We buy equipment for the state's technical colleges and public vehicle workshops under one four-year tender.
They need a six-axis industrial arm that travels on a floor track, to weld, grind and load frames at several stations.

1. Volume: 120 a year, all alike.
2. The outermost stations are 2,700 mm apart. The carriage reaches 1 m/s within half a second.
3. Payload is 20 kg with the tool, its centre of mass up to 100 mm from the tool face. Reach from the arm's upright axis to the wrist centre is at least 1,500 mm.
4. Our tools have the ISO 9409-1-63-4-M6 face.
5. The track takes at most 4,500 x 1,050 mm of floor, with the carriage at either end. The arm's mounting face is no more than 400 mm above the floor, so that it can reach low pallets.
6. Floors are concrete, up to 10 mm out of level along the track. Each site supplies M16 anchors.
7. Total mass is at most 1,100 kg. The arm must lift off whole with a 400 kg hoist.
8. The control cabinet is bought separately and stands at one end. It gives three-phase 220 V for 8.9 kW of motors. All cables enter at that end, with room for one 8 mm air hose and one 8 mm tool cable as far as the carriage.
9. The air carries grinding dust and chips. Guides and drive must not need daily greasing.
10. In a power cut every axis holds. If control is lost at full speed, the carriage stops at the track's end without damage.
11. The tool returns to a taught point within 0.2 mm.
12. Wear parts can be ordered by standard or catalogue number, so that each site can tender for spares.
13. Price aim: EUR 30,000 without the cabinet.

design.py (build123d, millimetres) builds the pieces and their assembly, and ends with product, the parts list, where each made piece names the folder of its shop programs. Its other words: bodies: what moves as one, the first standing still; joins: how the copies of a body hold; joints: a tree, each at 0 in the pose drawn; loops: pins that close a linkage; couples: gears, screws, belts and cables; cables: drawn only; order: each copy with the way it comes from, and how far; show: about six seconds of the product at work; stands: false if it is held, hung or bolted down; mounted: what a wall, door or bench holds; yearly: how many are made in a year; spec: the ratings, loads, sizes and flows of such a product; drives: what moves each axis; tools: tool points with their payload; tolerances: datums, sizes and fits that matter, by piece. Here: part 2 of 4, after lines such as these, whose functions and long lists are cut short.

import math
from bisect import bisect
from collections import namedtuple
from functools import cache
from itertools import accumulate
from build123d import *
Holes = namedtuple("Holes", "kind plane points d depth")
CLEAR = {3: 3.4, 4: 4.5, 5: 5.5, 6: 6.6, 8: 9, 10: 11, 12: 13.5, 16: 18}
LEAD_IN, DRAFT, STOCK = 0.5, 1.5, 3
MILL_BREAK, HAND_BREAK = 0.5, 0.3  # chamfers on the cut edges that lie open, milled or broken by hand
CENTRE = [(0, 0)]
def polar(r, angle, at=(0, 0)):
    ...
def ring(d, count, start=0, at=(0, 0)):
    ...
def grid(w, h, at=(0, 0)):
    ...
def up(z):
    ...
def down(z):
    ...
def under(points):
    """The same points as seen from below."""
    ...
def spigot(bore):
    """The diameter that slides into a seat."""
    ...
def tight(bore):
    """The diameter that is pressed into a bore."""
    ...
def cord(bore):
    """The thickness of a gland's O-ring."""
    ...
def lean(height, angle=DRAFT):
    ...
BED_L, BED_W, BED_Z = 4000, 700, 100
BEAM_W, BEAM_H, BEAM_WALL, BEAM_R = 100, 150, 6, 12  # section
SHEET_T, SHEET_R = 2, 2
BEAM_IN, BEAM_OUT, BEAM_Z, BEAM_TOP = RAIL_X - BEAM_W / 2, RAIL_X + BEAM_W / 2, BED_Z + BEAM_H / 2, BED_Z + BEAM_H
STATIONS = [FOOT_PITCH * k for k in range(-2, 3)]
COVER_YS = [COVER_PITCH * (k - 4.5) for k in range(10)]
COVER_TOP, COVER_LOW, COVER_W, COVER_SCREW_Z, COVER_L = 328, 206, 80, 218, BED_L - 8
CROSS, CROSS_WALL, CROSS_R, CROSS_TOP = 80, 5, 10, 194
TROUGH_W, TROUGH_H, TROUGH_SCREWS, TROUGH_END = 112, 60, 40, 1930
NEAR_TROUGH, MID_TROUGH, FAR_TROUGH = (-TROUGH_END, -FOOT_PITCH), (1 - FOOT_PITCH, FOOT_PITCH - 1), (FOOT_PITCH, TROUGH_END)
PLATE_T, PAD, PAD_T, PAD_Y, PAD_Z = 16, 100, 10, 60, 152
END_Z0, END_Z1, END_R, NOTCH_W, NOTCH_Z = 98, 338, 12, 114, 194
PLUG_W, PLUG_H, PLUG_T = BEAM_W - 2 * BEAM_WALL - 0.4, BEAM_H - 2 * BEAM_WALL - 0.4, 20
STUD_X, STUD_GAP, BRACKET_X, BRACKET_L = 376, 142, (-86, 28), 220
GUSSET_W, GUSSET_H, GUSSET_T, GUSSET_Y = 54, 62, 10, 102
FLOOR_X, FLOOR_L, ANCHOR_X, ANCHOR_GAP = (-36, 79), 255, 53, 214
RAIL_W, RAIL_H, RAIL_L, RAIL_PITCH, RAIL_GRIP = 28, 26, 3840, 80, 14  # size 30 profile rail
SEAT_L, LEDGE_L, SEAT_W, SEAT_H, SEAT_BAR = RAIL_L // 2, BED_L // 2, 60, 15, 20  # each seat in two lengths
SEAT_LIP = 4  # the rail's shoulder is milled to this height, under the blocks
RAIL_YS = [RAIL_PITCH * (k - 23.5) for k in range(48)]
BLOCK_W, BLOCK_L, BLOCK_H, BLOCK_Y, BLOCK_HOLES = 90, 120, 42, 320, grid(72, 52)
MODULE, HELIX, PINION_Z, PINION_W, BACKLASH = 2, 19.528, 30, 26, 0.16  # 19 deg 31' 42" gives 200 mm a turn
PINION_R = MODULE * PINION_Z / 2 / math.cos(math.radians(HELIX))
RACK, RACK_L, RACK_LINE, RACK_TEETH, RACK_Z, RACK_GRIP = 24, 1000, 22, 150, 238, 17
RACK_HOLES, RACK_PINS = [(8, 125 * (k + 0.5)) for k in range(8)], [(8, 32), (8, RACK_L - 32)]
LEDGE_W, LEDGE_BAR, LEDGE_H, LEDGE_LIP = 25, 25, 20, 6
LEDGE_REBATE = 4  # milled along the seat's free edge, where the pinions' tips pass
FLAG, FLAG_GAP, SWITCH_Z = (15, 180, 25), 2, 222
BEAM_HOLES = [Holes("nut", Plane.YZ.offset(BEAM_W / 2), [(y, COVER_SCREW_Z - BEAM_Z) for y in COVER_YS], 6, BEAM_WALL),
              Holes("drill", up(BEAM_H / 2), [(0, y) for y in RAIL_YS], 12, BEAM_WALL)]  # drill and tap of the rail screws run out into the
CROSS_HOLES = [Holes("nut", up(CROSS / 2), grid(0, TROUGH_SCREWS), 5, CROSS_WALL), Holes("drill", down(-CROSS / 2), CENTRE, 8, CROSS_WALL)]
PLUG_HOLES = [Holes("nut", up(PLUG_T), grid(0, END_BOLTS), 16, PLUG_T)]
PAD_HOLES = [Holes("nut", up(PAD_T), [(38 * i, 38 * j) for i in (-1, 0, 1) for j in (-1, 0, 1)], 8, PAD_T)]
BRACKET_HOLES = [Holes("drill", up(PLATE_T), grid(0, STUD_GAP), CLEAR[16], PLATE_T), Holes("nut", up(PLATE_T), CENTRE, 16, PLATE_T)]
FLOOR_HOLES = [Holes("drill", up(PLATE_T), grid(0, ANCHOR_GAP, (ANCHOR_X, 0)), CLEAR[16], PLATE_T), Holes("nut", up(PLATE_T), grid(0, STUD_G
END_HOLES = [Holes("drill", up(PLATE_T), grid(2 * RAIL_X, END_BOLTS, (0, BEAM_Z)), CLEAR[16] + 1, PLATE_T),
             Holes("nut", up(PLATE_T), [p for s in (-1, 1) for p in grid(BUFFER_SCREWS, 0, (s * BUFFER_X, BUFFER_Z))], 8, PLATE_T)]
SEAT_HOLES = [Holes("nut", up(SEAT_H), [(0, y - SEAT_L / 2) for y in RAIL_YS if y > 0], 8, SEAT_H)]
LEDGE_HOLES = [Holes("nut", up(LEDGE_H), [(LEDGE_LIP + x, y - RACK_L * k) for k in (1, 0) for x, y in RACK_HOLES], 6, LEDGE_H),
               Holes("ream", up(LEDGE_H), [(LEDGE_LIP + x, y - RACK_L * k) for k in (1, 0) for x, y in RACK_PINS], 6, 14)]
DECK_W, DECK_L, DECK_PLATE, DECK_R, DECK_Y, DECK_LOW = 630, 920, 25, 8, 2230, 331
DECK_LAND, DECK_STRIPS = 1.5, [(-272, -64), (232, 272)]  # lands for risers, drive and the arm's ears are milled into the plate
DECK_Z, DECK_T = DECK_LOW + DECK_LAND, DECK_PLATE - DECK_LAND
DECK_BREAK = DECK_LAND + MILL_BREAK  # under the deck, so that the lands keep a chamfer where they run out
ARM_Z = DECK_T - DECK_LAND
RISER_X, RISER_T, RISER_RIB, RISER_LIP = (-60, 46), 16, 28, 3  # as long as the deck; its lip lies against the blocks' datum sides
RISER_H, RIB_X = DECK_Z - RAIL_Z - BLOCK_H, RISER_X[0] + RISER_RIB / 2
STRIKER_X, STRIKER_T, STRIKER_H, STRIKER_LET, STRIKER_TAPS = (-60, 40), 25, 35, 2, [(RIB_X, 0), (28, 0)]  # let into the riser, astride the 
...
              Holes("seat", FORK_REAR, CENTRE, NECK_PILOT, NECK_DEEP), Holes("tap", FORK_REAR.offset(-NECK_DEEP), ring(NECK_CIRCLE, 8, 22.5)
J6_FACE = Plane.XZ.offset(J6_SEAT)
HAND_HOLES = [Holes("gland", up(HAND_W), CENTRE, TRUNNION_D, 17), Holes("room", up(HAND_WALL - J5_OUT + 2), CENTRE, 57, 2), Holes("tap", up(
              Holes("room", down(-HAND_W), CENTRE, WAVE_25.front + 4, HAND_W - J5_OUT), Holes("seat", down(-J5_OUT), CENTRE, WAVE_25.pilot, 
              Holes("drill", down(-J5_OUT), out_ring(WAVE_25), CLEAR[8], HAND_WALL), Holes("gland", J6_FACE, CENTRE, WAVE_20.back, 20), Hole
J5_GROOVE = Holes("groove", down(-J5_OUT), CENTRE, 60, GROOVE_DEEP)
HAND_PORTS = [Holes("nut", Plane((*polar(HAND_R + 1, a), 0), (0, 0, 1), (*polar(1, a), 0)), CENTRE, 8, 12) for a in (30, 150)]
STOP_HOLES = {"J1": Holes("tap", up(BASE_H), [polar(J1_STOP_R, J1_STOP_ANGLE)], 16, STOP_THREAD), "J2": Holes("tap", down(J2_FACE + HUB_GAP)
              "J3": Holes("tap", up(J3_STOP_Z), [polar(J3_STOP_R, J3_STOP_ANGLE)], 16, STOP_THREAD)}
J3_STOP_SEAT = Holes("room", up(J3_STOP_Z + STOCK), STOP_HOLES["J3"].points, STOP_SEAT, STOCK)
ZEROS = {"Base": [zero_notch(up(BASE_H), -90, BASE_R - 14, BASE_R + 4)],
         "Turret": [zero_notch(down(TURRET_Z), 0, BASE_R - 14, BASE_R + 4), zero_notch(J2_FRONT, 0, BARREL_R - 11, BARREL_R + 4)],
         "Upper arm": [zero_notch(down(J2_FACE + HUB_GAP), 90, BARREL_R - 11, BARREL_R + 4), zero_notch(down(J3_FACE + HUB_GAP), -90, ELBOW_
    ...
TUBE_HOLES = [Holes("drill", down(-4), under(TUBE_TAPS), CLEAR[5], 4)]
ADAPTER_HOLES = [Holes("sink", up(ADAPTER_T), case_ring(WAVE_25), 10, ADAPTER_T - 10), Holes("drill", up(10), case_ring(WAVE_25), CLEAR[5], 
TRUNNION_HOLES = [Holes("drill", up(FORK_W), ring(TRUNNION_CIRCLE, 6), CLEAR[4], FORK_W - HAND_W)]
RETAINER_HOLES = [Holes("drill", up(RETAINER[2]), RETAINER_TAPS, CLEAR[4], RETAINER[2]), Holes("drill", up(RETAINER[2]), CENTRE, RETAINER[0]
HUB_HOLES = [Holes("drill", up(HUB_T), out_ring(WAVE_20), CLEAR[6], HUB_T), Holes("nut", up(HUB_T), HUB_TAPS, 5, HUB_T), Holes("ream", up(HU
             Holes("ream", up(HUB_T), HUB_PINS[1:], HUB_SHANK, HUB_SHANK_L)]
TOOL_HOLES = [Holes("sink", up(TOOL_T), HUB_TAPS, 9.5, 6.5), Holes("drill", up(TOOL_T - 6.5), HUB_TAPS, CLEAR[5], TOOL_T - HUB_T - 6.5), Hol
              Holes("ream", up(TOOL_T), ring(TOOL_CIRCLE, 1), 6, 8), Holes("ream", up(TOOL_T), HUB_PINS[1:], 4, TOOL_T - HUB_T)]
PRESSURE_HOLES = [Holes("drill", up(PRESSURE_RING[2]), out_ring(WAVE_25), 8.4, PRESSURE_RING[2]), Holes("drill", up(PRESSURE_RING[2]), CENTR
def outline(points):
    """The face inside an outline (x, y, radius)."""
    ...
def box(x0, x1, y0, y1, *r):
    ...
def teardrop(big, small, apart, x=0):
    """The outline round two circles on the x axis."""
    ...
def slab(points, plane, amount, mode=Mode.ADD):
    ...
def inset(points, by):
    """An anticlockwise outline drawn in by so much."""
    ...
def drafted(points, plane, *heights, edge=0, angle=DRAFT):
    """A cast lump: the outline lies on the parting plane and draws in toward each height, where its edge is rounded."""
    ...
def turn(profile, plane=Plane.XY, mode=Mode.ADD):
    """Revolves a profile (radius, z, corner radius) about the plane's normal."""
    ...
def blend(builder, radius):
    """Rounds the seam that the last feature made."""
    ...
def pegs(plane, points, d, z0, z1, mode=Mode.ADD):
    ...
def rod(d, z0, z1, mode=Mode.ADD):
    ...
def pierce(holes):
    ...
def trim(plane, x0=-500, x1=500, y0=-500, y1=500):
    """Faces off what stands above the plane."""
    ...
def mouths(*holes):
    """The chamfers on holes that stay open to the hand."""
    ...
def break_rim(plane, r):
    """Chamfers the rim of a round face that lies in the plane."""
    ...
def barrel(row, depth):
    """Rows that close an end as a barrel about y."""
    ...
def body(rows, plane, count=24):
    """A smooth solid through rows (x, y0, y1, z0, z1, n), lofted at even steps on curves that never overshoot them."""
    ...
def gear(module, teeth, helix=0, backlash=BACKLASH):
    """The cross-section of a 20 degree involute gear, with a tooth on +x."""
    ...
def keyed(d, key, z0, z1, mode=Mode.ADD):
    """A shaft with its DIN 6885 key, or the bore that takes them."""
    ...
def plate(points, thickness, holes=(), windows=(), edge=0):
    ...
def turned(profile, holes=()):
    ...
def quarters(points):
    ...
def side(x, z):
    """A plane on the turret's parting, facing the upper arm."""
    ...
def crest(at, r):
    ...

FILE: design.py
UPRIGHT = Plane((0, 0, 0), (0, 0, 1), (0, 1, 0))
J1_PAD, J1_PAD_R = [c + s * (SERVO_130.side / 2 + 5) for c in J1_AT for s in (-1, 1)], 31.5


@cache
def turret_skin():
    with BuildPart() as skin:
        turn(DOME, Plane.XY.rotated((0, 0, 180)))
        add(drafted(WEB, Plane.XZ, J2_FACE - 1, 1 - J2_FACE, edge=10))
        blend(skin, 14)
        turn([(0, -BARREL_BACK), (BARREL_R - lean(BARREL_BACK), -BARREL_BACK, 7), (BARREL_R, 0), (J2_RIM, J2_FACE + STOCK), (0, J2_FACE + STOCK)], side(A1, D1))
        blend(skin, 14)
        add(body(NECK, UPRIGHT, 10))
        blend(skin, 4)
        add(drafted(HAUNCH, Plane.XZ.offset(2), SPOUT_L - 14, edge=16))
        blend(skin, 14)
        turn([(0, -60), (SPOUT_R + 1, -60, 6), (SPOUT_R + 4, 0), (SPOUT_R, SPOUT_L, 6), (0, SPOUT_L)], side(*SPOUT_AT))  # conduit spout
        blend(skin, 10)
        add(drafted(crest(SPOUT_AT, SPOUT_R), Plane.XZ, SPOUT_L - 2, -12, edge=3))
        add(drafted(box(*J1_PAD[:2], BASE_H + STOP_L, J1_SEAT + 7, 12), Plane.XZ.offset(-8), 8 - J1_PAD[3], edge=5))  # pad for the J1 motor
        add(drafted(BUTTRESS, Plane.XZ, J2_FACE - 2, -14, edge=4))
        lug = Pos(0, 0, TURRET_Z + J1_LUG[0][2]) * Rot(0, 0, J1_STOP_ANGLE - 90)
        loft([lug * (Plane.YZ.offset(r) * outline(box(-w, w, -h, h, 4))) for r, w, h in J1_LUG], ruled=True)
    return skin.part


@cache
def turret_room():
    with BuildPart() as room:
        turn([(0, TURRET_Z - 10), (96, TURRET_Z - 10), (95, J1_ROOF - STOCK, 4), (33, J1_ROOF - STOCK, 4), (31, 372, 18), (0, 372)])
        knee = (J1_PAD[2] - WAY_WALL, J1_SEAT - WAY_WALL / 2)
        slab([(*knee, 8), polar(16, -45, knee), *moved([(16, 40), (0, 40)], knee)], Plane.YZ.offset(-40), 80, Mode.SUBTRACT)  # wall toward the J1 motor
        pegs(Plane.YZ, [(0, SPOUT_AT[1] + 8)], DUCT_D - 8, SPOUT_AT[0], 0)
        pegs(side(*SPOUT_AT), CENTRE, DUCT_D, -75, SPOUT_L + 10)
        hollow = Plane.XZ * outline([(132, TURRET_Z - 20), (176, TURRET_Z - 20), (174, 296, 12), (134, 312, 8)])
        revolve(hollow.rotate(Axis.Z, 245), Axis.Z, 168)
        add([body(NECK_ROOM, UPRIGHT, 4), drafted(HAUNCH_ROOM, Plane.XZ.offset(82), 24, -24, edge=6)])
        pegs(Plane.XY, ring(300, 24)[:2], 26, 280, 340)
        pegs(Plane.XY, [J1_AT], 60, J1_GEAR_Z - 9, J1_SEAT - 9)  # room of the J1 pinion
    return room.part


@cache
def barrel_room():
    """The motor's well, the bore under the reducer and the flutes round the barrel."""
    with BuildPart() as room:
        turn([(0, -BARREL_BACK - 30), (BARREL_R + 25, -BARREL_BACK - 30), (BARREL_R + 25, -BARREL_BACK - 5), (117, -BARREL_BACK - 5), (114, -J2_MOTOR - STOCK, 14), (50, -J2_MOTOR - STOCK),
              (51, STOCK), (89, STOCK), (90, J2_FACE + 10), (0, J2_FACE + 10)], side(A1, D1))
        for angle in (-12, 24, 60, 96):
            turn([(0, -BARREL_BACK - 10), (21, -BARREL_BACK - 10), (17, -6, 15), (0, -6)], side(*polar(BARREL_R + 12, angle, (A1, D1))))
    return room.part


def make_turret():
    with BuildPart() as part:
        add(turret_skin())
        add([turret_room(), barrel_room()], mode=Mode.SUBTRACT)
        trim(down(TURRET_Z))
        pegs(J2_FRONT, CENTRE, 2 * BARREL_R + 10, 0, 10, Mode.SUBTRACT)
        slab(box(*J1_PAD[:3], J1_PAD[3] + 2 * J1_PAD_R, J1_PAD_R), up(J1_SEAT), 60, Mode.SUBTRACT)
        break_rim(down(TURRET_Z), BASE_R)
        break_rim(J2_FRONT, J2_RIM)
        pierce(TURRET_HOLES + J1_PORTS + J1_WAYS + J2_PORTS + ZEROS["Turret"])
    return part.part


HUB_FACES, HUB_REACH = [Plane((x, 0, face + HUB_GAP), (1, 0, 0), (0, 0, -1)) for x, face in ((0, J2_FACE), (A2, J3_FACE))], 210


def upper_rows(wall=0):
    return [(x, y0 + wall, y1 - wall, wall - half, half - wall, n) for x, y0, y1, half, n in UPPER]


@cache
def upper_skin():
    first, *rows, last = upper_rows()
    with BuildPart() as skin:
        add(body([*barrel(first, -first[0]), *rows, *barrel(last, A2 - last[0])[::-1]], Plane.XZ, 48))
        add(body([(x, y0, y1, -half, half, n) for x, y0, y1, half, n in BEAD], Plane.XZ, 16))
        for s in (-1, 1):
            turn([(0, HUB_FLUTE_Z), (24, HUB_FLUTE_Z, 22), (24, 200), (0, 200)], Plane((*polar(BARREL_R + 19, s * HUB_FLUTE), 0), (0, s, 0), (0, 0, 1)), Mode.SUBTRACT)
        pegs(Plane.XY, STOP_HOLES["J2"].points, STOP_SEAT, 0, J2_FACE + 20)  # seat of J2's stop
        for face, land in zip(HUB_FACES, LANDS):
            trim(face.offset(STOCK), -HUB_REACH, HUB_REACH)
            trim(land, -170, 300)
    return skin.part


@cache
def upper_room():
    with BuildPart() as room:
        add(body(upper_rows(UPPER_WALL)[1:-1], Plane.XZ))
        for x, hub, web, d, land, reach in zip((0, A2), HUBS, HUB_WEBS, HUB_ROOMS, LANDS, (J2_FACE, J3_FACE)):
            pegs(Plane.XY, [(x, 0)], d + 2 * UPPER_WALL, -20, hub + web + 2, Mode.SUBTRACT)  # drum over the reducer
            trim(down(reach + HUB_GAP + UPPER_WALL), x - 230, x + 230)
            trim(land.offset(-12), -150, 300)
        slab(box(80, J2_STOP_R + 24, -24, 24, 23), Plane.XY, J2_FACE + STOP_THREAD + 14, Mode.SUBTRACT)  # rib from the drum to J2's stop
        for x, hub, web, land, drop in zip((0, A2), HUBS, HUB_WEBS, LANDS, OPENINGS):
            with BuildPart(mode=Mode.PRIVATE) as opening:
                extrude(Pos(0, 0, 25) * (land * outline(teardrop(*drop))), 110, dir=(0, 0, -1))
                trim(down(hub + web + 2), x - 300, x + 300)
            add(opening.part)
    return room.part


def make_upper_arm():
    with BuildPart() as part:
        add(upper_skin())
        for face in HUB_FACES:
            trim(face, -HUB_REACH, HUB_REACH)
        chamfer(part.faces().filter_by(Plane.XY).sort_by(Axis.Z)[0].edges().filter_by(GeomType.CIRCLE, reverse=True), HAND_BREAK)
        break_rim(HUB_FACES[0].shift_origin((J2_STOP_R, 0, J2_FACE + HUB_GAP)), STOP_SEAT / 2)
        add(upper_room(), mode=Mode.SUBTRACT)
        pierce([*UPPER_HOLES, *LAND_HOLES, STOP_HOLES["J2"], *ZEROS["Upper arm"]])
    return part.part


ALONG = Plane((0, A3, 0), (0, 1, 0), (1, 0, 0))
J3_WELL = [(-88, -88, 88), (88, -88, 88), (88, 64, 56), (-88, 64, 56)]
ELBOW = [(ELBOW_BACK, 0, 20), (48, -82, 20), (172, 50, 30), (172, ELBOW_TOP, 30), (ELBOW_BACK, ELBOW_TOP, 45)]
J3_RIB, J3_RIB_PLANE = box(60, J3_STOP_R + 26, -26, 26, 25), up(COIL_ROOM - 2).rotated((0, 0, J3_STOP_ANGLE))


def across(x, y):
    return Plane((x, y, 0), (0, 1, 0), (0, 0, 1))


def drum(r, z0, z1, *edge):
    """The profile of a round boss that is drafted both ways from z = 0."""
    return [(0, z0), (r - lean(-z0), z0, *edge), (r, 0), (r - lean(z1), z1, *edge), (0, z1)]


@cache
def elbow_skin():
    with BuildPart() as skin:
        add(drafted(ELBOW, Plane.XY, ELBOW_W - 4, 10 - ELBOW_W, edge=16))
        turn(drum(ELBOW_R, 6 - ELBOW_W, J3_FACE + STOCK, 5), across(0, 0))
        blend(skin, 12)
        turn([(0, 70), (66, 70), (NOSE_R, 150, 60), (NOSE_R, NOSE_X + STOCK), (0, NOSE_X + STOCK)], ALONG)
        blend(skin, 12)
        turn(drum(HUMP_R, -58, 50, 22), across(*HUMP_AT))  # cable hump
        blend(skin, 12)
        turn(drum(INLET_R, -10, ELBOW_W, 4), across(*INLET_AT))
        blend(skin, 8)
        turn(drum(OUTLET_BOSS, -NOSE_R, 10, 2), across(*OUTLET_AT))  # seat of the leads' grommet
        add([drafted(BROW, up(30), ELBOW_W - 28, edge=4), drafted(crest(INLET_AT, INLET_R), up(20), ELBOW_W - 22, edge=3)])
        turn(drum(STUB_R, -10, ELBOW_W + 2, 3), across(*STUB_AT))
        add(drafted(J3_RIB, J3_RIB_PLANE, J3_FACE - COIL_ROOM, edge=3))  # rib and boss of J3's stop
        turn([(0, ELBOW_W), (STOP_D / 2 + 2, ELBOW_W), (STOP_D / 2 - 1, J3_STOP_Z + STOCK), (0, J3_STOP_Z + STOCK)], across(*STOP_HOLES["J3"].points[0]))
    return skin.part


@cache
def elbow_room():
    with BuildPart() as room:
        turn([(0, ELBOW_BACK - 15), (54, ELBOW_BACK - 15), (54, J4_SEAT - STOCK), (40, J4_SEAT - STOCK), (40, J4_SEAT + 22), (56, J4_SEAT + 22, 6), (COIL_ROOM, COIL_X - 10), (COIL_ROOM + 1, 92), (79, 170, 20), (79, J4_BEARING_X - 8, 5),
              (64, J4_BEARING_X - 8), (64, NOSE_X + 15), (0, NOSE_X + 15)], ALONG)
        with BuildPart():
            add(drafted([(-16, -30, 12), (82, -30, 20), (161, 54, 20), (163, ELBOW_TOP - 9, 22), (-16, ELBOW_TOP - 9, 12)], Plane.XY, ELBOW_W - 13, 18 - ELBOW_W, edge=9))
            slab(inset(J3_WELL, -7), up(-ELBOW_W), 2 * ELBOW_W, Mode.SUBTRACT)
            turn([(0, J3_MOTOR - 8), (70, J3_MOTOR - 8), (84, J3_MOTOR + 12), (84, ELBOW_W), (0, ELBOW_W)], mode=Mode.SUBTRACT)
        slab(J3_RIB, J3_RIB_PLANE, ELBOW_W, Mode.SUBTRACT)
        turn(drum(HUMP_R - 8, -50, 42, 16), across(*HUMP_AT))
        pegs(Plane.XY, [INLET_AT], DUCT_D, 0, ELBOW_W + 10)
        pegs(Plane.XY, [OUTLET_AT], OUTLET_D, -20, -NOSE_R - 10)
    return room.part


@cache
def elbow_well():
    """The J3 motor's well and the bore under the reducer."""
    with BuildPart() as room:
        add(drafted(J3_WELL, up(-ELBOW_W), ELBOW_W + J3_MOTOR - STOCK, edge=4))
        turn([(0, 0), (31, 0), (31, J3_FACE - 22), (64, J3_FACE - 22), (65, J3_FACE + 10), (0, J3_FACE + 10)])
    return room.part


def make_elbow_housing():
    with BuildPart() as part:
        add(elbow_skin())
        add([elbow_room(), elbow_well()], mode=Mode.SUBTRACT)
        rod(2 * ELBOW_R + 10, J3_FACE, J3_FACE + 10, Mode.SUBTRACT)
        trim(J4_FRONT)
        break_rim(J4_FRONT, NOSE_R)
        pierce([*ELBOW_HOLES, *J3_PORTS, J3_STOP_SEAT, STOP_HOLES["J3"], *ZEROS["Elbow housing"]])
    return part.part


def chamfered(r, z, dr, dz, c=LEAD_IN):
    """The two points of a chamfer at the corner (r, z): first along r, then along z."""
    return [(r + dr * c, z), (r, z + dz * c)]


SHAFT_SHOULDER, SEAL_BACK = J4_BEARING_X + J4_BEARING[2] + FLOAT, J4_BEARING_X + J4_BEARING[2] + J4_SEAL[2]
SHAFT_OUT = [*chamfered(SHAFT_D / 2, J4_OUT, -1, 1), (SHAFT_D / 2, J4_BEARING_X - 25), (J4_BEARING[0] / 2 - 1, J4_BEARING_X - 2), (tight(J4_BEARING[0]) / 2, J4_BEARING_X), (tight(J4_BEARING[0]) / 2, SHAFT_SHOULDER),
             (SHAFT_ABUT / 2, SHAFT_SHOULDER), (J4_SEAL[0] / 2, SHAFT_SHOULDER + 2), (J4_SEAL[0] / 2, SEAL_BACK), (J4_SEAL[1] / 2, SEAL_BACK), (J4_SEAL[1] / 2, SHAFT_FLANGE[0]),
             *chamfered(NOSE_R - 1, SHAFT_FLANGE[0], -1, 1), (NOSE_R - 1, SHAFT_FLANGE[1])]
SHAFT_RECESS = [*chamfered(FORE_PILOT / 2, SHAFT_FLANGE[1], 1, -1), (FORE_PILOT / 2, SHAFT_FLANGE[1] - 4)]
SHAFT_CORE = [(44, SHAFT_FLANGE[1] - 4), (39, J4_BEARING_X + 2), (SHAFT_BORE / 2, J4_BEARING_X - 22), (SHAFT_BORE / 2, J4_OUT + SHAFT_FLOOR + 2, 2)]
SHAFT_PILOT = [(WAVE_25.pilot / 2, J4_OUT + SHAFT_FLOOR + 2), *chamfered(WAVE_25.pilot / 2, J4_OUT, 1, 1)[::-1]]


def make_j4_shaft():
    with BuildPart() as part:
        turn(SHAFT_OUT + SHAFT_RECESS + SHAFT_CORE + SHAFT_PILOT)
        pierce(SHAFT_HOLES + ZEROS["J4 shaft"])
    return part.part


FORE_SKIN = [(NOSE_R - 1, SHAFT_FLANGE[1] + 14, 8), (FORE_R[0], SHAFT_FLANGE[1] + 46, 60), (FORE_R[1], FORE_END - 70, 400)]
FORE_CORE = [(49, SHAFT_FLANGE[1] + 12), (65, SHAFT_FLANGE[1] + 22, 8), (FORE_R[1] - 6, FORE_END - 70, 400), (FORE_R[1] - 6, FORE_END - FORE_LIP, 6), (NECK_BORE / 2, FORE_END - FORE_LIP)]


def make_forearm_tube():
    rear, front = spigot(FORE_PILOT) / 2, spigot(NECK_PILOT) / 2
    return turned([(49, SHAFT_FLANGE[1] - 3), *chamfered(rear, SHAFT_FLANGE[1] - 3, -1, 1), (rear, SHAFT_FLANGE[1]), (NOSE_R - 1, SHAFT_FLANGE[1]), *FORE_SKIN, (FORE_R[1], FORE_END - NECK_SEAM),
                   (front, FORE_END - NECK_SEAM), *chamfered(front, FORE_END + NECK_DEEP, -1, -1)[::-1], (NECK_BORE / 2, FORE_END + NECK_DEEP), *FORE_CORE[::-1]], FORE_HOLES)


FORK = teardrop(FORK_TAIL_R + 2, FORK_R + 2, -FORK_TAIL, FORK_TAIL)
LID = inset(FORK, 2)
FORK_MOUTH = [(100, -100), (100, 100), (-138, 100), (-86, 0, 60), (-138, -100)]
FORK_WINDOW = box(-249, -111, -40, 40, 8)


@cache
def fork_skin():
    with BuildPart() as skin:
        add(drafted(FORK, Plane.XY, FORK_W + STOCK, -FORK_W - STOCK))
        pegs(Plane.YZ, CENTRE, 2 * FORE_R[1], FORK_NECK - STOCK, FORK_TAIL)
    return skin.part


@cache
def fork_room():
    with BuildPart() as room:
        add(drafted([(-256, -42, 14), (-220, -63, 30), (-126, -66, 12), (-104, 0, 40), (-126, 66, 12), (-220, 63, 30), (-256, 42, 14)], Plane.XY, FORK_GAP, -FORK_GAP, edge=8))
        slab(FORK_WINDOW, up(-FORK_W - 10), 2 * FORK_W + 20)
        pegs(Plane.YZ, CENTRE, NECK_BORE, FORK_NECK - 15, FORK_TAIL)
    return room.part


def fork_mouth():
    return drafted(FORK_MOUTH, Plane.XY, FORK_GAP, -FORK_GAP)


def make_wrist_housing():
    with BuildPart() as part:
        add(fork_skin())
        add([fork_room(), fork_mouth()], mode=Mode.SUBTRACT)
        for face in (up(FORK_W), down(-FORK_W), FORK_REAR):
            trim(face)
            chamfer(part.faces().filter_by(face).sort_by(Axis(face.origin, face.z_dir))[-1].outer_wire().edges(), MILL_BREAK)
        pierce(FORK_HOLES + ZEROS["Wrist housing"])
    return part.part


LID_HOLES = [Holes("drill", down(0), LID_TAPS, CLEAR[4], LID_GRIP + 2), Holes("sink", up(LID_H), LID_TAPS, 8, LID_H - LID_GRIP - 2)]

def lid_skin():
    return drafted(LID, up(-LID_STOCK), LID_H + LID_STOCK, edge=14, angle=4)


def lid_room():
    with BuildPart() as room:
        add(drafted(inset(LID, LID_WALL), up(-LID_STOCK), LID_H + LID_STOCK - LID_WALL, edge=10, angle=4))
        for x, y in LID_TAPS:  # screw bosses
            add(drafted(box(-6.5, 20, -7, 7, 6.5), Plane((x, y, LID_H), (0, y, 0) if y else (1, 0, 0), (0, 0, 1)), -LID_H - 4), mode=Mode.SUBTRACT)
    return room.part


def make_wrist_cover():
    with BuildPart() as part:
        add(lid_skin())
        add(lid_room(), mode=Mode.SUBTRACT)
        trim(down(0))
        pierce(LID_HOLES)
        chamfer(part.edges(Select.NEW).filter_by_position(Axis.Z, LID_H - 6, LID_H), HAND_BREAK)
    return part.part


@cache
def hand_skin():
    with BuildPart() as skin:
        turn(drum(HAND_R + 1, -HAND_W - STOCK, HAND_W + STOCK), across(0, 0))
        pegs(Plane.XZ, CENTRE, 2 * HAND_NOSE, 0, J6_SEAT + STOCK)
    return skin.part


@cache
def hand_room():
    floor = HAND_WALL - J5_OUT + 2
    with BuildPart() as room:
        turn([(0, floor), (45, floor, 8), (45, HAND_W - 16, 8), (TRUNNION_D / 2 - STOCK, HAND_W - 16), (TRUNNION_D / 2 - STOCK, HAND_W + 10), (0, HAND_W + 10)], across(0, 0))
        pegs(Plane.XZ, CENTRE, WAVE_20.back - 8, 0, J6_SEAT + 15)
    return room.part


def make_wrist_body():
    with BuildPart() as part:
        add(hand_skin())
        add(hand_room(), mode=Mode.SUBTRACT)
        for face in (up(HAND_W), down(-HAND_W), J6_FACE):
            trim(face)
        pierce([*HAND_HOLES, J5_GROOVE, *HAND_PORTS, *ZEROS["Wrist body"]])
    return part.part


def rim(k):
    """The outline of the rim plate round an opening of the upper arm."""
    r, (x, half) = OPENINGS[k][0] + RIM_W, RIM_ENDS[k]
    wrap = math.pi - math.atan2(half, x) - math.acos(r / math.hypot(x, half))
    return [(x, -half, 4), (x, half, 4), (-r, r * math.tan(wrap / 2), r), (-r, -r * math.tan(wrap / 2), r)]


RIM_HOLES = [[Holes("drill", up(RIM_T), taps, CLEAR[5], RIM_T)] for taps in RIM_TAPS]


def make_shoulder_rim():
    return plate(rim(0), RIM_T, RIM_HOLES[0], [teardrop(*OPENINGS[0])], HAND_BREAK)


def make_elbow_rim():
    return plate(rim(1), RIM_T, RIM_HOLES[1], [teardrop(*OPENINGS[1])])


TOOL_SKIRT = 0.5  # the gap between the flange's skirt and the hub's rear face
TOOL_OUT = [*chamfered(TOOL_D / 2, TOOL_T, -1, -1, 1), (TOOL_D / 2, TOOL_SKIRT)]
TOOL_IN = [*chamfered(TOOL_RECESS / 2, TOOL_T, 1, -1), (TOOL_RECESS / 2, TOOL_T - TOOL_DEEP)]
TOOL_BACK = [*chamfered(HUB_D / 2, TOOL_SKIRT, 1, 1), (HUB_D / 2, HUB_T), (HUB_RELIEF / 2, HUB_T), (HUB_RELIEF / 2, TOOL_T - TOOL_DEEP)]
HUB_OUT = [*chamfered(spigot(HUB_D) / 2, HUB_T, -1, -1), (spigot(HUB_D) / 2, 0)]
HUB_IN = [*chamfered(WAVE_20.pilot / 2, 0, 1, 1), (WAVE_20.pilot / 2, HUB_T)]


def make_tool_flange():
    return turned(TOOL_OUT + TOOL_BACK + TOOL_IN[::-1], TOOL_HOLES)


def make_flange_hub():
    return turned(HUB_OUT + HUB_IN, HUB_HOLES)


# ---- Turned pieces and plates inside the arm
TUBE_OUT = [*chamfered(J1_SEAL[0] / 2, TUBE_TOP - SHELF_Z + SHELF_T, -1, -1, 1), (J1_SEAL[0] / 2, TUBE_STEP + 1), (spigot(TUBE_D) / 2, TUBE_STEP), (spigot(TUBE_D) / 2, 0), (52, 0), (52, -4)]
TUBE_IN = [(TUBE_BORE / 2, -4, TUBE_MOUTH), (TUBE_BORE / 2, TUBE_OUT[0][1], TUBE_MOUTH)]
PINION_HUB, PINION_TIP, PINION_L = 38, J1_MODULE * (J1_PINION_Z + 2), J1_SEAT - J1_GEAR_Z - SERVO_130.pilot_h - 2
ADAPTER_GLANDS = [Holes("gland", down(0), CENTRE, WAVE_25.back, 5), Holes("gland", up(ADAPTER_T), CENTRE, SERVO_60.pilot, ADAPTER_T - 5)]
TRUNNION_END, TRUNNION_SHOULDER, TRUNNION_SEAT, TRUNNION_RIM = TRUNNION_IN - 4, FORK_W - J5_BEARING[2] - FLOAT, FORK_W - 2, 86
TRUNNION_PILOT = [*chamfered(spigot(TRUNNION_D) / 2, TRUNNION_END, -1, 1), (spigot(TRUNNION_D) / 2, HAND_W), (TRUNNION_RIM / 2, HAND_W)]
TRUNNION_JOURNAL = [*chamfered(tight(J5_BEARING[0]) / 2, FORK_W, -1, -1), (tight(J5_BEARING[0]) / 2, TRUNNION_SHOULDER), (TRUNNION_RIM / 2, TRUNNION_SHOULDER)]
TRUNNION_BORE = [*chamfered(J6_BEARING[1] / 2, TRUNNION_END, 1, 1), (J6_BEARING[1] / 2, TRUNNION_SEAT), (12, TRUNNION_SEAT), (12, FORK_W)]
TRUNNION_TOP = FORK_W + SEAL_BOSS[1]
TRUNNION_BOSS = [*chamfered(SEAL_BOSS[0] / 2, TRUNNION_TOP, -1, -1), (SEAL_BOSS[0] / 2, FORK_W)]
TRUNNION_MOUTH = [*chamfered(J6_SEAL[1] / 2, TRUNNION_TOP, 1, -1), (J6_SEAL[1] / 2, FORK_W)]
MITRE_FRONT, COLLAR_D, JOURNAL_D, PULLEY_END = 13, 18, J6_BEARING[0] + 0.01, PULLEY_AT + PULLEY_W
SPINDLE_END, COLLAR_Z, END_WASHER = PULLEY_AT + PLAIN_W - 0.5, MITRE_BACK + MITRE_SHIM, (4.3, 20, 1.5)
SPINDLE_LONG = [*chamfered(SERVO_60.shaft / 2 - 0.01, SPINDLE_END, -1, -1), (SERVO_60.shaft / 2 - 0.01, PULLEY_AT - 1), (spigot(J6_BEARING[0]) / 2, PULLEY_AT - 2),
                (spigot(J6_BEARING[0]) / 2, TRUNNION_SEAT), (JOURNAL_D / 2, TRUNNION_SEAT - LEAD_IN), (JOURNAL_D / 2, TRUNNION_IN), (COLLAR_D / 2, TRUNNION_IN)]
SPINDLE_SHORT = [*chamfered(MITRE_BORE / 2 - 0.01, MITRE_FRONT, -1, 1), (MITRE_BORE / 2 - 0.01, COLLAR_Z), (COLLAR_D / 2, COLLAR_Z)]
MITRE_SCREW, FLAT_W, RACE_D = MITRE_BACK - 6, 6, 19
FLATS = [(MITRE_BORE / 2 - 1, MITRE_SCREW), (SERVO_60.shaft / 2 - 1, PULLEY_AT + PULLEY_W / 2)]
KEYS = {"Mitre": (MITRE_BORE, MITRE_KEY, 14, 2.5, MITRE_BACK - 10), "Pulley": (SERVO_60.shaft, SERVO_60.key, 10, 3, PULLEY_AT + 5.2)}  # DIN 6885 A: shaft, width, length, depth, middle
KEYSEATS = [Holes("slot", Plane.YZ.offset(d / 2), grid(0, length - w, (0, middle)), w, deep) for d, w, length, deep, middle in KEYS.values()]
J6_KEYSEAT = KEYSEATS[0]._replace(points=moved(KEYSEATS[0].points, (0, -J6_OUT)))
SPINDLE_DRAW = Holes("tap", up(SPINDLE_END), CENTRE, 4, 9)
OUTER_SPACER = (24, J6_BEARING[1] - 0.1, TRUNNION_SEAT - TRUNNION_IN - 2 * J6_BEARING[2])
INNER_SPACER = (J6_BEARING[0], J6_SEAL[0], PULLEY_AT - TRUNNION_SEAT)
MIDDLE_SPACER = (J6_BEARING[0] + 0.2, COLLAR_D, OUTER_SPACER[2])
MOTOR_PLATE = [(34, -34, 4), (34, 34, 4), (21, 54, 4), (-21, 54, 4), (-34, 34, 4), (-34, -34, 4), (-21, -54, 4), (21, -54, 4)]
MOTOR_SLOTS = [box(x - 5.5, x + 5.5, y - 2.3, y + 2.3, 2.2) for x, y in MOTOR_PLATE_TAPS]
RETAINER_EDGE = box(*(s * RETAINER[1] / 2 for s in (-1, 1, -1, 1)), 50)
PANEL_EDGE = box(-PANEL_W / 2, PANEL_W / 2, -PANEL_H / 2, PANEL_H / 2, 8)
PANEL_CUTS = [box(a[0], b[0], a[1], b[1], 2) for a, *_, b in (plug_box(plug, plug.cut, PLUG_CUT) for plug in (POWER, SIGNAL))]
PRESSURE_EDGE = box(*(s * PRESSURE_RING[1] / 2 for s in (-1, 1, -1, 1, 1)))


def sleeve(bore, outside, length):
    return turned(box(bore / 2, outside / 2, 0, length))


def make_cable_tube():
    return turned(TUBE_OUT + TUBE_IN, TUBE_HOLES)


def make_j1_pinion():
    with BuildPart() as part:
        extrude(gear(J1_MODULE, J1_PINION_Z, backlash=J1_BACKLASH), J1_FACE)
        rod(PINION_HUB, J1_FACE, PINION_L)
        keyed(SERVO_130.shaft, SERVO_130.key, 0, PINION_L, Mode.SUBTRACT)
    return part.part


def make_motor_adapter():
    return turned(box(0, ADAPTER_D / 2, 0, ADAPTER_T), ADAPTER_GLANDS + ADAPTER_HOLES)


def make_trunnion():
    with BuildPart() as part:
        turn(TRUNNION_PILOT + TRUNNION_JOURNAL[::-1] + TRUNNION_BOSS[::-1] + TRUNNION_MOUTH + TRUNNION_BORE[::-1])
        rod(CLIP_GROOVE[0], TRUNNION_IN - CLIP_GROOVE[1], TRUNNION_IN, Mode.SUBTRACT)
        pierce(TRUNNION_HOLES)
    return part.part


def make_cross_shaft():
    with BuildPart() as part:
        turn([(0, MITRE_FRONT), *SPINDLE_SHORT, *SPINDLE_LONG[::-1], (0, SPINDLE_END)])
        for r, z in FLATS:  # for the set screws
            slab(box(-10, 10, r, 10), up(z - FLAT_W / 2), FLAT_W, Mode.SUBTRACT)
        pierce([*KEYSEATS, SPINDLE_DRAW])
    return part.part


def make_outer_spacer():
    return sleeve(*OUTER_SPACER)


def make_inner_spacer():
    bore, outside, length = INNER_SPACER
    return turned([(bore / 2, 0), (COLLAR_D / 2, 0), (outside / 2, SEAL_LEAD), (outside / 2, length), (bore / 2, length)])


def make_middle_spacer():
    return sleeve(*MIDDLE_SPACER)


def make_pressure_ring():
    return plate(PRESSURE_EDGE, PRESSURE_RING[2], PRESSURE_HOLES)


def make_motor_plate():
    return plate(MOTOR_PLATE, MOTOR_PLATE_T, MOTOR_PLATE_HOLES, MOTOR_SLOTS)


def make_bearing_retainer():
    return plate(RETAINER_EDGE, RETAINER[2], RETAINER_HOLES)


def make_connector_plate():
    return plate(PANEL_EDGE, PANEL_T, PANEL_HOLES, PANEL_CUTS)


def make_battery_board():
    return plate(box(-BOARD[0] / 2, BOARD[0] / 2, -BOARD[1] / 2, BOARD[1] / 2), BOARD_T, [Holes("drill", up(BOARD_T), BOARD_TAPS, 3.2, BOARD_T), Holes("drill", up(BOARD_T), moved(CELL_PEGS, CELL_AT), 2.65, BOARD_T)])


# ---- Cable chain: the bend at each pin when the loop has rolled on by so many links
LINKS = LINKS_LYING + 180 // LINK_BEND + LINKS_OVER
CAMBERED = {LINKS - 2 * CAMBER_SPAN: -CAMBER_RISE, LINKS - CAMBER_SPAN: CAMBER_RISE + CAMBER_FALL, LINKS: -CAMBER_FALL}


def chain_bend(pin, rolled=0):
    first = LINKS_LYING + rolled
    return LINK_BEND * max(0, min(1, pin + 1 - first, first + 180 / LINK_BEND - pin)) + CAMBERED.get(pin, 0)


CHAIN = list(accumulate(range(1, LINKS + 1), lambda place, pin: place * Pos(0, LINK) * Rot(chain_bend(pin), 0, 0), initial=Pos(0, 0, CHAIN_Z)))
CHAIN_Y = DECK_Y + CHAIN_END_Y - CHAIN[-1].position.Y
CHAIN = [Pos(0, CHAIN_Y) * place for place in CHAIN]

# ---- Bed and carriage
COVER_PATH = [(BED_W / 2, COVER_LOW), (BED_W / 2, COVER_TOP), (BED_W / 2 - COVER_W, COVER_TOP)]
COVER_HOLES = [Holes("drill", Plane.YZ.offset(BED_W / 2), [(y, COVER_SCREW_Z) for y in COVER_YS], 7.5, SHEET_T)]
TROUGH_PATH = [(-TROUGH_W / 2, TROUGH_H), (-TROUGH_W / 2, 0), (TROUGH_W / 2, 0), (TROUGH_W / 2, TROUGH_H)]
TROUGH_TAPS = [p for y in STATIONS for p in grid(0, TROUGH_SCREWS, (0, y))]
ANCHOR_TAPS = moved(under(CHAIN_TAPS), (0, CHAIN_Y - BED_L / 2))
SWITCH_PATH = [(0, SWITCH_Z - DECK_LOW - 16), (0, 0), (-SWITCH_FOOT, 0)]
SWITCH_HOLES = [Holes("drill", up(0), SWITCH_TAPS, CLEAR[6], ANGLE_T)]
SWITCH_SLOTS = [box(y - SWITCH_SET - 6.3, y + SWITCH_SET + 6.3, SWITCH_Z - DECK_LOW - 6.3, SWITCH_Z - DECK_LOW + 6.3, 6) for y in SWITCH_YS]  # they set where each switch trips
STAND_PATH = [(-STAND_D, 0), (0, 0), (0, STAND_H)]
WING = [(-STAND_D - 25, 0), (0, 0), (0, STAND_H), (-25, STAND_H)]
GUSSET = [(0, 0), (GUSSET_W, 0), (GUSSET_W, 5), (5, GUSSET_H), (0, GUSSET_H)]
END_EDGE = [(-BED_W / 2, END_Z0, END_R), (BED_W / 2, END_Z0, END_R), (BED_W / 2, END_Z1, END_R), (NOTCH_W / 2, END_Z1, END_R), (NOTCH_W / 2, NOTCH_Z, 4),
            (-NOTCH_W / 2, NOTCH_Z, 4), (-NOTCH_W / 2, END_Z1, END_R), (-BED_W / 2, END_Z1, END_R)]
PLUG_EDGE = box(-PLUG_W / 2, PLUG_W / 2, -PLUG_H / 2, PLUG_H / 2, BEAM_R - BEAM_WALL + 1)
PAD_EDGE = box(-PAD / 2, PAD / 2, -PAD / 2, PAD / 2, 2)
BRACKET_EDGE = box(*BRACKET_X, -BRACKET_L / 2, BRACKET_L / 2, 2)
FLOOR_EDGE = box(*FLOOR_X, -FLOOR_L / 2, FLOOR_L / 2, 5)
DECK_EDGE = [(-DECK_W / 2, -DECK_L / 2, DECK_R), (DECK_W / 2, -DECK_L / 2, DECK_R), (DECK_W / 2, DECK_L / 2, DECK_R), (BAY_W / 2, DECK_L / 2, BAY_R), (BAY_W / 2, BAY_Y, BAY_R),
             (-BAY_W / 2, BAY_Y, BAY_R), (-BAY_W / 2, DECK_L / 2, BAY_R), (-DECK_W / 2, DECK_L / 2, DECK_R)]
DECK_WINDOW = box(*(c + s * (GEARBOX / 2 + 4) for c in DRIVE_AT for s in (-1, 1)), 11)
EAR_LANDS = [box(*(c + s * (EAR_W / 2 + 5) for c in p for s in (-1, 1)), 11) for p in grid(2 * EAR - EAR_W, 2 * EAR - EAR_W, (0, ARM_Y))]
DECK_MOUTHS, END_MOUTHS = mouths(*DECK_HOLES[:2]), mouths(END_HOLES[1])
MOUNT_EDGE = box(*MOUNT_X, -MOUNT_L / 2, MOUNT_L / 2)
RAIL_WAY = (RAIL_W / 2 + 2, RAIL_H + 2 - BLOCK_H)
STRIKER_EDGE = [(STRIKER_X[0], -STRIKER_H), (-RAIL_WAY[0], -STRIKER_H), (-RAIL_WAY[0], RAIL_WAY[1]), RAIL_WAY, (RAIL_WAY[0], -STRIKER_H),
                (STRIKER_X[1], -STRIKER_H), (STRIKER_X[1], STRIKER_LET), (STRIKER_X[0], STRIKER_LET)]
STRIKER_GROOVE = STRIKER_T + 0.2
TOW_HOLES = [Holes("drill", up(TOW_BLOCK), [(x, 0) for x, _ in CHAIN_TAPS], CLEAR[6], TOW_BLOCK)]


def hollow_section(w, h, wall, r, plane, length, holes):
    with BuildPart() as part:
        with BuildSketch(plane):
            RectangleRounded(w, h, r)
            RectangleRounded(w - 2 * wall, h - 2 * wall, r - wall, mode=Mode.SUBTRACT)
        extrude(amount=length / 2, both=True)
        pierce(holes)
    return part.part


def folded(path, t, r, length, holes, slots=(), edge=0):
    """Sheet bent to the left along its outer line (x, z), and so long in y."""
    ways = [(Vector(*b) - Vector(*a)).normalized() for a, b in zip(path, path[1:])]
    lefts = [Vector(-w.Y, w.X) * t for w in ways]
    inner = [Vector(*p) + a + b for p, a, b in zip(path, [Vector(), *lefts], [*lefts, Vector()])]
    rounded = lambda line, radius: [(*tuple(p)[:2], radius) if 0 < k < len(line) - 1 else tuple(p)[:2] for k, p in enumerate(line)]
    with BuildPart() as part:
        slab(rounded(path, r + t) + rounded(inner, r)[::-1], Plane.XZ.offset(-length / 2), length)
        if edge:
            tips = [part.faces().sort_by_distance((p.X, 0, p.Y))[0] for p in (inner[0] - lefts[0] / 2, inner[-1] - lefts[-1] / 2)]
            cut = [*part.faces().filter_by(Axis.Y), *tips]
            chamfer([e for face in cut for e in face.edges() if not math.isclose(e.length, t)], edge)
        for slot in slots:
            slab(slot, Plane.YZ, -t, Mode.SUBTRACT)
        pierce(holes)
    return part.part


def bar(profile, length, holes):
    with BuildPart() as part:
        slab(profile, Plane.XZ.offset(-length / 2), length)
        pierce(holes)
    return part.part


def make_beam():
    return hollow_section(BEAM_W, BEAM_H, BEAM_WALL, BEAM_R, Plane.XZ, BED_L, BEAM_HOLES)


def make_cross_member():
    return hollow_section(CROSS, CROSS, CROSS_WALL, CROSS_R, Plane.YZ, 2 * BEAM_IN, CROSS_HOLES)


def make_rail_seat():
    return bar([(-SEAT_W / 2, 0), (SEAT_W / 2, 0), (SEAT_W / 2, SEAT_H + SEAT_LIP), (RAIL_W / 2, SEAT_H + SEAT_LIP), (RAIL_W / 2, SEAT_H), (-SEAT_W / 2, SEAT_H)], SEAT_L, SEAT_HOLES)


def make_rack_seat():
    edge, floor = LEDGE_W - LEDGE_REBATE, LEDGE_H - LEDGE_REBATE
    return bar([(0, 0), (LEDGE_W, 0), (LEDGE_W, floor), (edge, floor), (edge, LEDGE_H), (LEDGE_LIP, LEDGE_H), (LEDGE_LIP, LEDGE_BAR), (0, LEDGE_BAR)], LEDGE_L, LEDGE_HOLES)


def make_riser():
    x0, x1 = RISER_X
    with BuildPart() as part:
        add(bar([(x0, -RISER_LIP), (-BLOCK_W / 2, -RISER_LIP), (-BLOCK_W / 2, 0), (x1, 0), (x1, RISER_T), (x0 + RISER_RIB, RISER_T), (x0 + RISER_RIB, RISER_H), (x0, RISER_H)], DECK_L, RISER_HOLES))
        for y in (-STRIKER_Y, STRIKER_Y):
            slab(box(x0, x1, y - STRIKER_GROOVE / 2, y + STRIKER_GROOVE / 2), up(STRIKER_LET), -STRIKER_LET - RISER_LIP, Mode.SUBTRACT)
    return part.part


def make_striker():
    return bar(STRIKER_EDGE, STRIKER_T, STRIKER_HOLES)


def make_tow_block():
    return bar(box(-LINK_W / 2, LINK_W / 2, 0, TOW_BLOCK), TOW_BLOCK, TOW_HOLES)


def make_switch_flag():
    return bar(box(-FLAG[0], 0, -FLAG[2] / 2, FLAG[2] / 2), FLAG[1], [])


def make_adjusting_block():
    return bar(box(-JACK[0] / 2, JACK[0] / 2, -JACK[2] / 2, JACK[2] / 2), JACK[1], JACK_HOLES)


def make_beam_plug():
    return plate(PLUG_EDGE, PLUG_T, PLUG_HOLES)


def make_splice_pad():
    return plate(PAD_EDGE, PAD_T, PAD_HOLES)


def make_foot_bracket():
    return plate(BRACKET_EDGE, PLATE_T, BRACKET_HOLES)


def make_gusset():
    return plate(GUSSET, GUSSET_T)


def make_floor_plate():
    return plate(FLOOR_EDGE, PLATE_T, FLOOR_HOLES)


def make_end_plate():
    return plate(END_EDGE, PLATE_T, END_HOLES + END_MOUTHS, edge=MILL_BREAK)


def make_side_cover():
    return folded(COVER_PATH, SHEET_T, SHEET_R, COVER_L, COVER_HOLES, edge=HAND_BREAK)


def trough(y0, y1):
    """The length and the holes of one length of the trough."""
    return y1 - y0, [Holes("drill", up(SHEET_T), [(x, y - (y0 + y1) / 2) for x, y in TROUGH_TAPS + ANCHOR_TAPS if y0 < y < y1], CLEAR[6], SHEET_T)]


def make_near_trough():
    return folded(TROUGH_PATH, SHEET_T, SHEET_R, *trough(*NEAR_TROUGH), edge=HAND_BREAK)


def make_chain_trough():
    return folded(TROUGH_PATH, SHEET_T, SHEET_R, *trough(*MID_TROUGH), edge=HAND_BREAK)


def make_far_trough():
    return folded(TROUGH_PATH, SHEET_T, SHEET_R, *trough(*FAR_TROUGH), edge=HAND_BREAK)


def make_deck():
    with BuildPart() as part:
        slab(DECK_EDGE, up(DECK_T), -DECK_PLATE)
        slab(DECK_WINDOW, up(DECK_T), -DECK_PLATE, Mode.SUBTRACT)
        chamfer(part.edges().group_by(Axis.Z)[-1], MILL_BREAK)
        chamfer(part.edges().group_by(Axis.Z)[0], DECK_BREAK)
        for strip in DECK_STRIPS:
            slab(box(*strip, -DECK_L / 2, DECK_L / 2), Plane.XY, -DECK_LAND, Mode.SUBTRACT)
        for land in EAR_LANDS:
            slab(land, up(ARM_Z), DECK_LAND, Mode.SUBTRACT)
        pierce(DECK_HOLES + DECK_MOUTHS)
    return part.part


def make_gearbox_plate():
    return plate(MOUNT_EDGE, MOUNT_T, MOUNT_HOLES)


def make_switch_bracket():
    return folded(SWITCH_PATH, ANGLE_T, ANGLE_R, SWITCH_L, SWITCH_HOLES, SWITCH_SLOTS, HAND_BREAK)


def make_pump_bracket():
    return folded(STAND_PATH, STAND_T, STAND_T, STAND_W, STAND_HOLES)


def make_bracket_wing():
    return plate(WING, STAND_T)


# ---- Bought parts
HEAD = {3: 5.5, 4: 7, 5: 8.5, 6: 10, 8: 13, 10: 16, 12: 18, 16: 24}
KEY = {3: 2.5, 4: 3, 5: 4, 6: 5, 8: 6, 10: 8, 12: 10, 16: 14}
NUT_H = {6: 5.2, 8: 6.8, 12: 6, 16: 14.8}


def hexagon(flats, z0, z1, mode=Mode.ADD):
    slab(ring(flats / math.cos(math.pi / 6), 6), up(z0), z1 - z0, mode)

@cache
def screw(standard, d, length):
    with BuildPart() as part:
        if standard == "ISO4017":
            hexagon(HEAD[d], 0, {8: 5.3, 16: 10}[d])
        elif standard == "ISO7380":
            turn([(0, 0), (0.875 * d if d > 5 else 0.95 * d, 0), (0.875 * d if d > 5 else 0.95 * d, 0.1 * d), (0.7 * d, 0.36 * d), (0.38 * d, 0.55 * d), (0, 0.55 * d)])
            hexagon(KEY[d] - 1, 0.2 * d, d, Mode.SUBTRACT)
        elif standard == "DIN7984":
            rod(HEAD[d], 0, 5)
            hexagon(KEY[d] - 1, 1.2, 5, Mode.SUBTRACT)
        elif standard == "ISO4762":
            turn([(0, 0), (HEAD[d] / 2, 0), *chamfered(HEAD[d] / 2, d, -1, -1, d / 10)[::-1], (0, d)])
            hexagon(KEY[d], 0.45 * d, d, Mode.SUBTRACT)
        rod(d, -length, 0)
        if standard == "ISO4026":
            hexagon(d / 2, -d / 2, 0, Mode.SUBTRACT)
    return part.part


def nut(d):
    with BuildPart() as part:
        hexagon(HEAD[d], 0, NUT_H[d])
        rod(d, 0, NUT_H[d], Mode.SUBTRACT)
    return part.part


def dowel(d, length):
    return turned([(0, 0), *chamfered(d / 2, 0, -1, 1, 1), *chamfered(d / 2, length, -1, -1, 1)[::-1], (0, length)])


def diamond_pin(d, length, play=0.1, shank=None):
    """Its upper half is relieved along x, toward the round pin or the pilot."""
    with BuildPart() as part:
        turn([(0, 0), *chamfered(tight(shank or d) / 2, 0, -1, 1, 1), (tight(shank or d) / 2, length / 2), (0, length / 2)])
        add(dowel(d - play, length))
        for s in (-1, 1):
            slab([(s * 0.4 * d, 0), (0, 0.7 * d), (s * d, 0.7 * d), (s * d, -0.7 * d), (0, -0.7 * d)], up(length / 2), length, Mode.SUBTRACT)
    return part.part


def raceway(bore, outside, width, play):
    r, ball = bore / 2 + 0.16 * (outside - bore) + play, width / 5
    return [(r, 0), (r, width / 2 - ball - play), (r + ball, width / 2 - ball - play), (r + ball, width / 2 + ball + play), (r, width / 2 + ball + play), (r, width)]


def inner_ring(bore, outside, width):
    return turned([(bore / 2, width), (bore / 2, 0), *raceway(bore, outside, width, 0)])


def outer_ring(bore, outside, width):
    return turned([(outside / 2, width), (outside / 2, 0), *raceway(bore, outside, width, 0.05)])


def lip_seal(bore, outside, width):
    """As sold: the lip is smaller than its shaft and the rim larger than its seat."""
    r0, r1 = bore / 2 - 0.3, outside / 2 + 0.15
    return turned([(r0 + 1, 0), (r1, 0), (r1, width), (r1 - 2, width), (r1 - 2, 2), (r0 + 2.5, 2), (r0 + 2, width - 1), (r0, width - 1), (r0, width - 2)])


def v_ring(bore, outside, width):
    """It is stretched onto its shaft, and its lip presses on the face at z = 0."""
    r0, r1 = bore / 2 - 0.3, outside / 2
    return turned([(r0, 3), (r1 - 0.5, -0.2), (r1, 0.8), (r0 + 2.5, 3.5), (r1, 4), (r1 - 1, width), (r0, width)])


def o_ring(bore, thickness=None):
    thickness = thickness or cord(bore)
    with BuildPart() as part:
        Torus((bore + thickness) / 2, thickness / 2)
    return part.part


def parallel_key(name):
    _, w, length, _, _ = KEYS[name]
    return plate(inset(box(-w / 2, w / 2, -length / 2, length / 2, w / 2), 0.01), w)


def stop_pad():
    return turned(box(0, STOP_D / 2, 0, STOP_L), [Holes("sink", up(STOP_L), CENTRE, HEAD[16] + 1, STOP_L - STOP_GRIP), Holes("drill", up(STOP_GRIP), CENTRE, 16.2, STOP_GRIP)])


def circlip():
    eyes = grid(0, 10, (11.2, 0))
    with BuildPart() as part:
        rod(CLIP_GROOVE[0], -1.2, 0)
        pegs(Plane.XY, [(0.6, 0)], 24.8, -1.2, 0, Mode.SUBTRACT)
        pegs(Plane.XY, eyes, 4.8, -1.2, 0)
        pegs(Plane.XY, eyes, 2, -1.2, 0, Mode.SUBTRACT)
        slab(box(0, 20, -2.8, 2.8), Plane.XY, -1.2, Mode.SUBTRACT)
    return part.part


LUG_T, LUG_END = 2, (24, 0, 4)


def earth_lug():
    with BuildPart() as part:
        slab(teardrop(8, 3, 12), Plane.XY, LUG_T)
        pegs(Plane.YZ, [LUG_END[1:]], 7.5, 11, LUG_END[0])
        rod(8.4, 0, LUG_T, Mode.SUBTRACT)
    return part.part


def eye_bolt():
    with BuildPart() as part:
        turn([(0, -20), (6, -20), (6, 0), (15, 0), (15, 4), (9, 11), (0, 11)])
        with Locations(Pos(0, 0, 27) * Rot(0, 90, 0)):
            Torus(21, 5.5)
    return part.part


def spacer_post():
    with BuildPart() as part:
        hexagon(HEAD[3], 0, BOARD_GAP)
        rod(3, 0, BOARD_GAP, Mode.SUBTRACT)
    return part.part


def rail_section(play=0):
    half = [(RAIL_W / 2 + play - waist, z) for waist, z in ((0, 0), (0, 8), (4, 12), (4, 15), (0, 19), (0, 23), (3, RAIL_H + play))]
    return half + [(-x, z) for x, z in half[::-1]]


def guide_rail():
    holes = [(0, y) for y in RAIL_YS]
    return bar(rail_section(), RAIL_L, [Holes("sink", up(RAIL_H), holes, 14, RAIL_H - RAIL_GRIP), Holes("drill", up(RAIL_GRIP), holes, CLEAR[8], RAIL_GRIP)])


BLOCK_TAPS = Holes("nut", up(BLOCK_H), BLOCK_HOLES, 10, 16)


def guide_block():
    with BuildPart() as part:
        slab(box(-30, 30, 6, BLOCK_H - 1), Plane.XZ.offset(-BLOCK_L / 2), BLOCK_L)
        slab(box(-BLOCK_W / 2, BLOCK_W / 2, BLOCK_H - 16, BLOCK_H), Plane.XZ.offset(-46), 92)
        slab(rail_section(0.05), Plane.XZ.offset(-BLOCK_L / 2), BLOCK_L, Mode.SUBTRACT)
        pierce([BLOCK_TAPS])
    return part.part


def rack_bar():
    pitch, flank = RACK_L / RACK_TEETH, lean(MODULE, 20) / math.cos(math.radians(HELIX))
    gap = [(RACK_LINE + h * MODULE, s * (pitch / 4 + h * flank)) for s, h in ((-1, 1), (-1, -1.25), (1, -1.25), (1, 1))]
    teeth = [(x, y + k * pitch - lean(RACK / 2, HELIX)) for k in range(-2, RACK_TEETH + 3) for x, y in gap]
    with BuildPart() as part:
        add(Solid.extrude(outline([(0, teeth[0][1]), *teeth, (0, teeth[-1][1])]), (0, lean(RACK, HELIX), RACK)))
        trim(Plane.XZ)
        trim(Plane.ZX.offset(RACK_L))
        pierce([Holes("sink", up(RACK), RACK_HOLES, 11, RACK - RACK_GRIP), Holes("drill", up(RACK_GRIP), RACK_HOLES, 7, RACK_GRIP), Holes("ream", up(RACK), RACK_PINS, 6, RACK)])
    return part.part


def helical(teeth, width):
    """Left-hand teeth, with a tooth on +x at half their width."""
    twist = math.degrees(lean(width, HELIX) / (PINION_R * teeth / PINION_Z))
    add(Solid.extrude_linear_with_rotation(Pos(0, 0, -width / 2) * Rot(0, 0, twist / 2) * gear(MODULE, teeth, HELIX), (0, 0, -width / 2), (0, 0, width), -twist))


MESH_Z, COLLAR_L = RACK_Z + RACK / 2 - DECK_Z, 30


def track_pinion():
    with BuildPart() as part:
        helical(PINION_Z, PINION_W)
        rod(50, PINION_W / 2, -MESH_Z - COLLAR_L)
        keyed(GEARBOX_SHAFT, GEARBOX_KEY, -PINION_W, -MESH_Z, Mode.SUBTRACT)
    return part.part


def felt_pinion():
    with BuildPart() as part:
        helical(FELT_Z, RACK - 2)
        rod(12.1, -RACK, RACK, Mode.SUBTRACT)
    return part.part


def felt_axle():
    with BuildPart() as part:
        hexagon(19, -12, 0)
        rod(10, 0, 12)
        rod(18, MESH_Z + RACK / 2 - 0.9, -12)
        rod(12, MESH_Z - RACK / 2, -12)
        rod(18, MESH_Z - RACK / 2 - 2, MESH_Z - RACK / 2 + 0.9)
    return part.part


def notched(side_, circle, room):
    """A square case with its corners cut back for the screws."""
    a, b = side_ / 2, circle / math.sqrt(8) - room
    return quarters([(a, b, 1.5), (b, b, room - 1), (b, a, 1.5)])


def square(side_, r):
    return box(-side_ / 2, side_ / 2, -side_ / 2, side_ / 2, r)


GEARBOX_TAPS = Holes("nut", up(GEARBOX_H), motor_ring(SERVO_130), 8, 18)
GEARBOX_DRAW = Holes("nut", down(-GEARBOX_OUT), CENTRE, 12, 28)


def gearbox_case():
    with BuildPart() as part:
        slab(square(GEARBOX, 8), Plane.XY, GEARBOX_FOOT)
        slab(notched(GEARBOX, GEARBOX_CIRCLE, 8), Plane.XY, GEARBOX_H)
        slab(square(SERVO_130.side, 10), up(GEARBOX_H), -18)
        rod(spigot(GEARBOX_PILOT), -20, 0)
        pierce([GEARBOX_TAPS, Holes("drill", up(GEARBOX_FOOT), ring(GEARBOX_CIRCLE, 4, 45), CLEAR[8], GEARBOX_FOOT), Holes("drill", up(GEARBOX_H), ring(GEARBOX_CIRCLE, 4, 45), 14, 18)])
        turn([(0, -20), (20.05, -20), (20.05, 9.9), (32, 9.9), (32, 55.1), (20.05, 55.1), (20.05, GEARBOX_H - 6), (SERVO_130.pilot / 2, GEARBOX_H - 6), (SERVO_130.pilot / 2, GEARBOX_H), (0, GEARBOX_H)], mode=Mode.SUBTRACT)
    return part.part


def gearbox_output():
    with BuildPart() as part:
        rod(63, 10, 55)
        rod(40, -COLLAR_L, 10)
        keyed(GEARBOX_SHAFT, GEARBOX_KEY, -GEARBOX_OUT, -COLLAR_L)
        pierce([GEARBOX_DRAW])
    return part.part


def input_hub(m, d, end, holes=()):
    """A reducer's input, keyed to the shaft of motor m."""
    with BuildPart() as part:
        rod(d, m.pilot_h + 2, end)
        keyed(m.shaft, m.key, 0, m.shaft_l + 0.5, Mode.SUBTRACT)
        pierce(holes)
    return part.part


def sun_gear(m, r):
    return input_hub(m, r.bore - 0.2, m.shaft_l + 20, [Holes("drill", up(m.shaft_l + 20), CENTRE, CLEAR[m.draw], 20)])


def grub(r, z, bore):
    """The hole of a radial M4 set screw, on +y."""
    return Holes("nut", Plane((0, r, z), (1, 0, 0), (0, 1, 0)), CENTRE, 4, r - bore / 2 + 1)
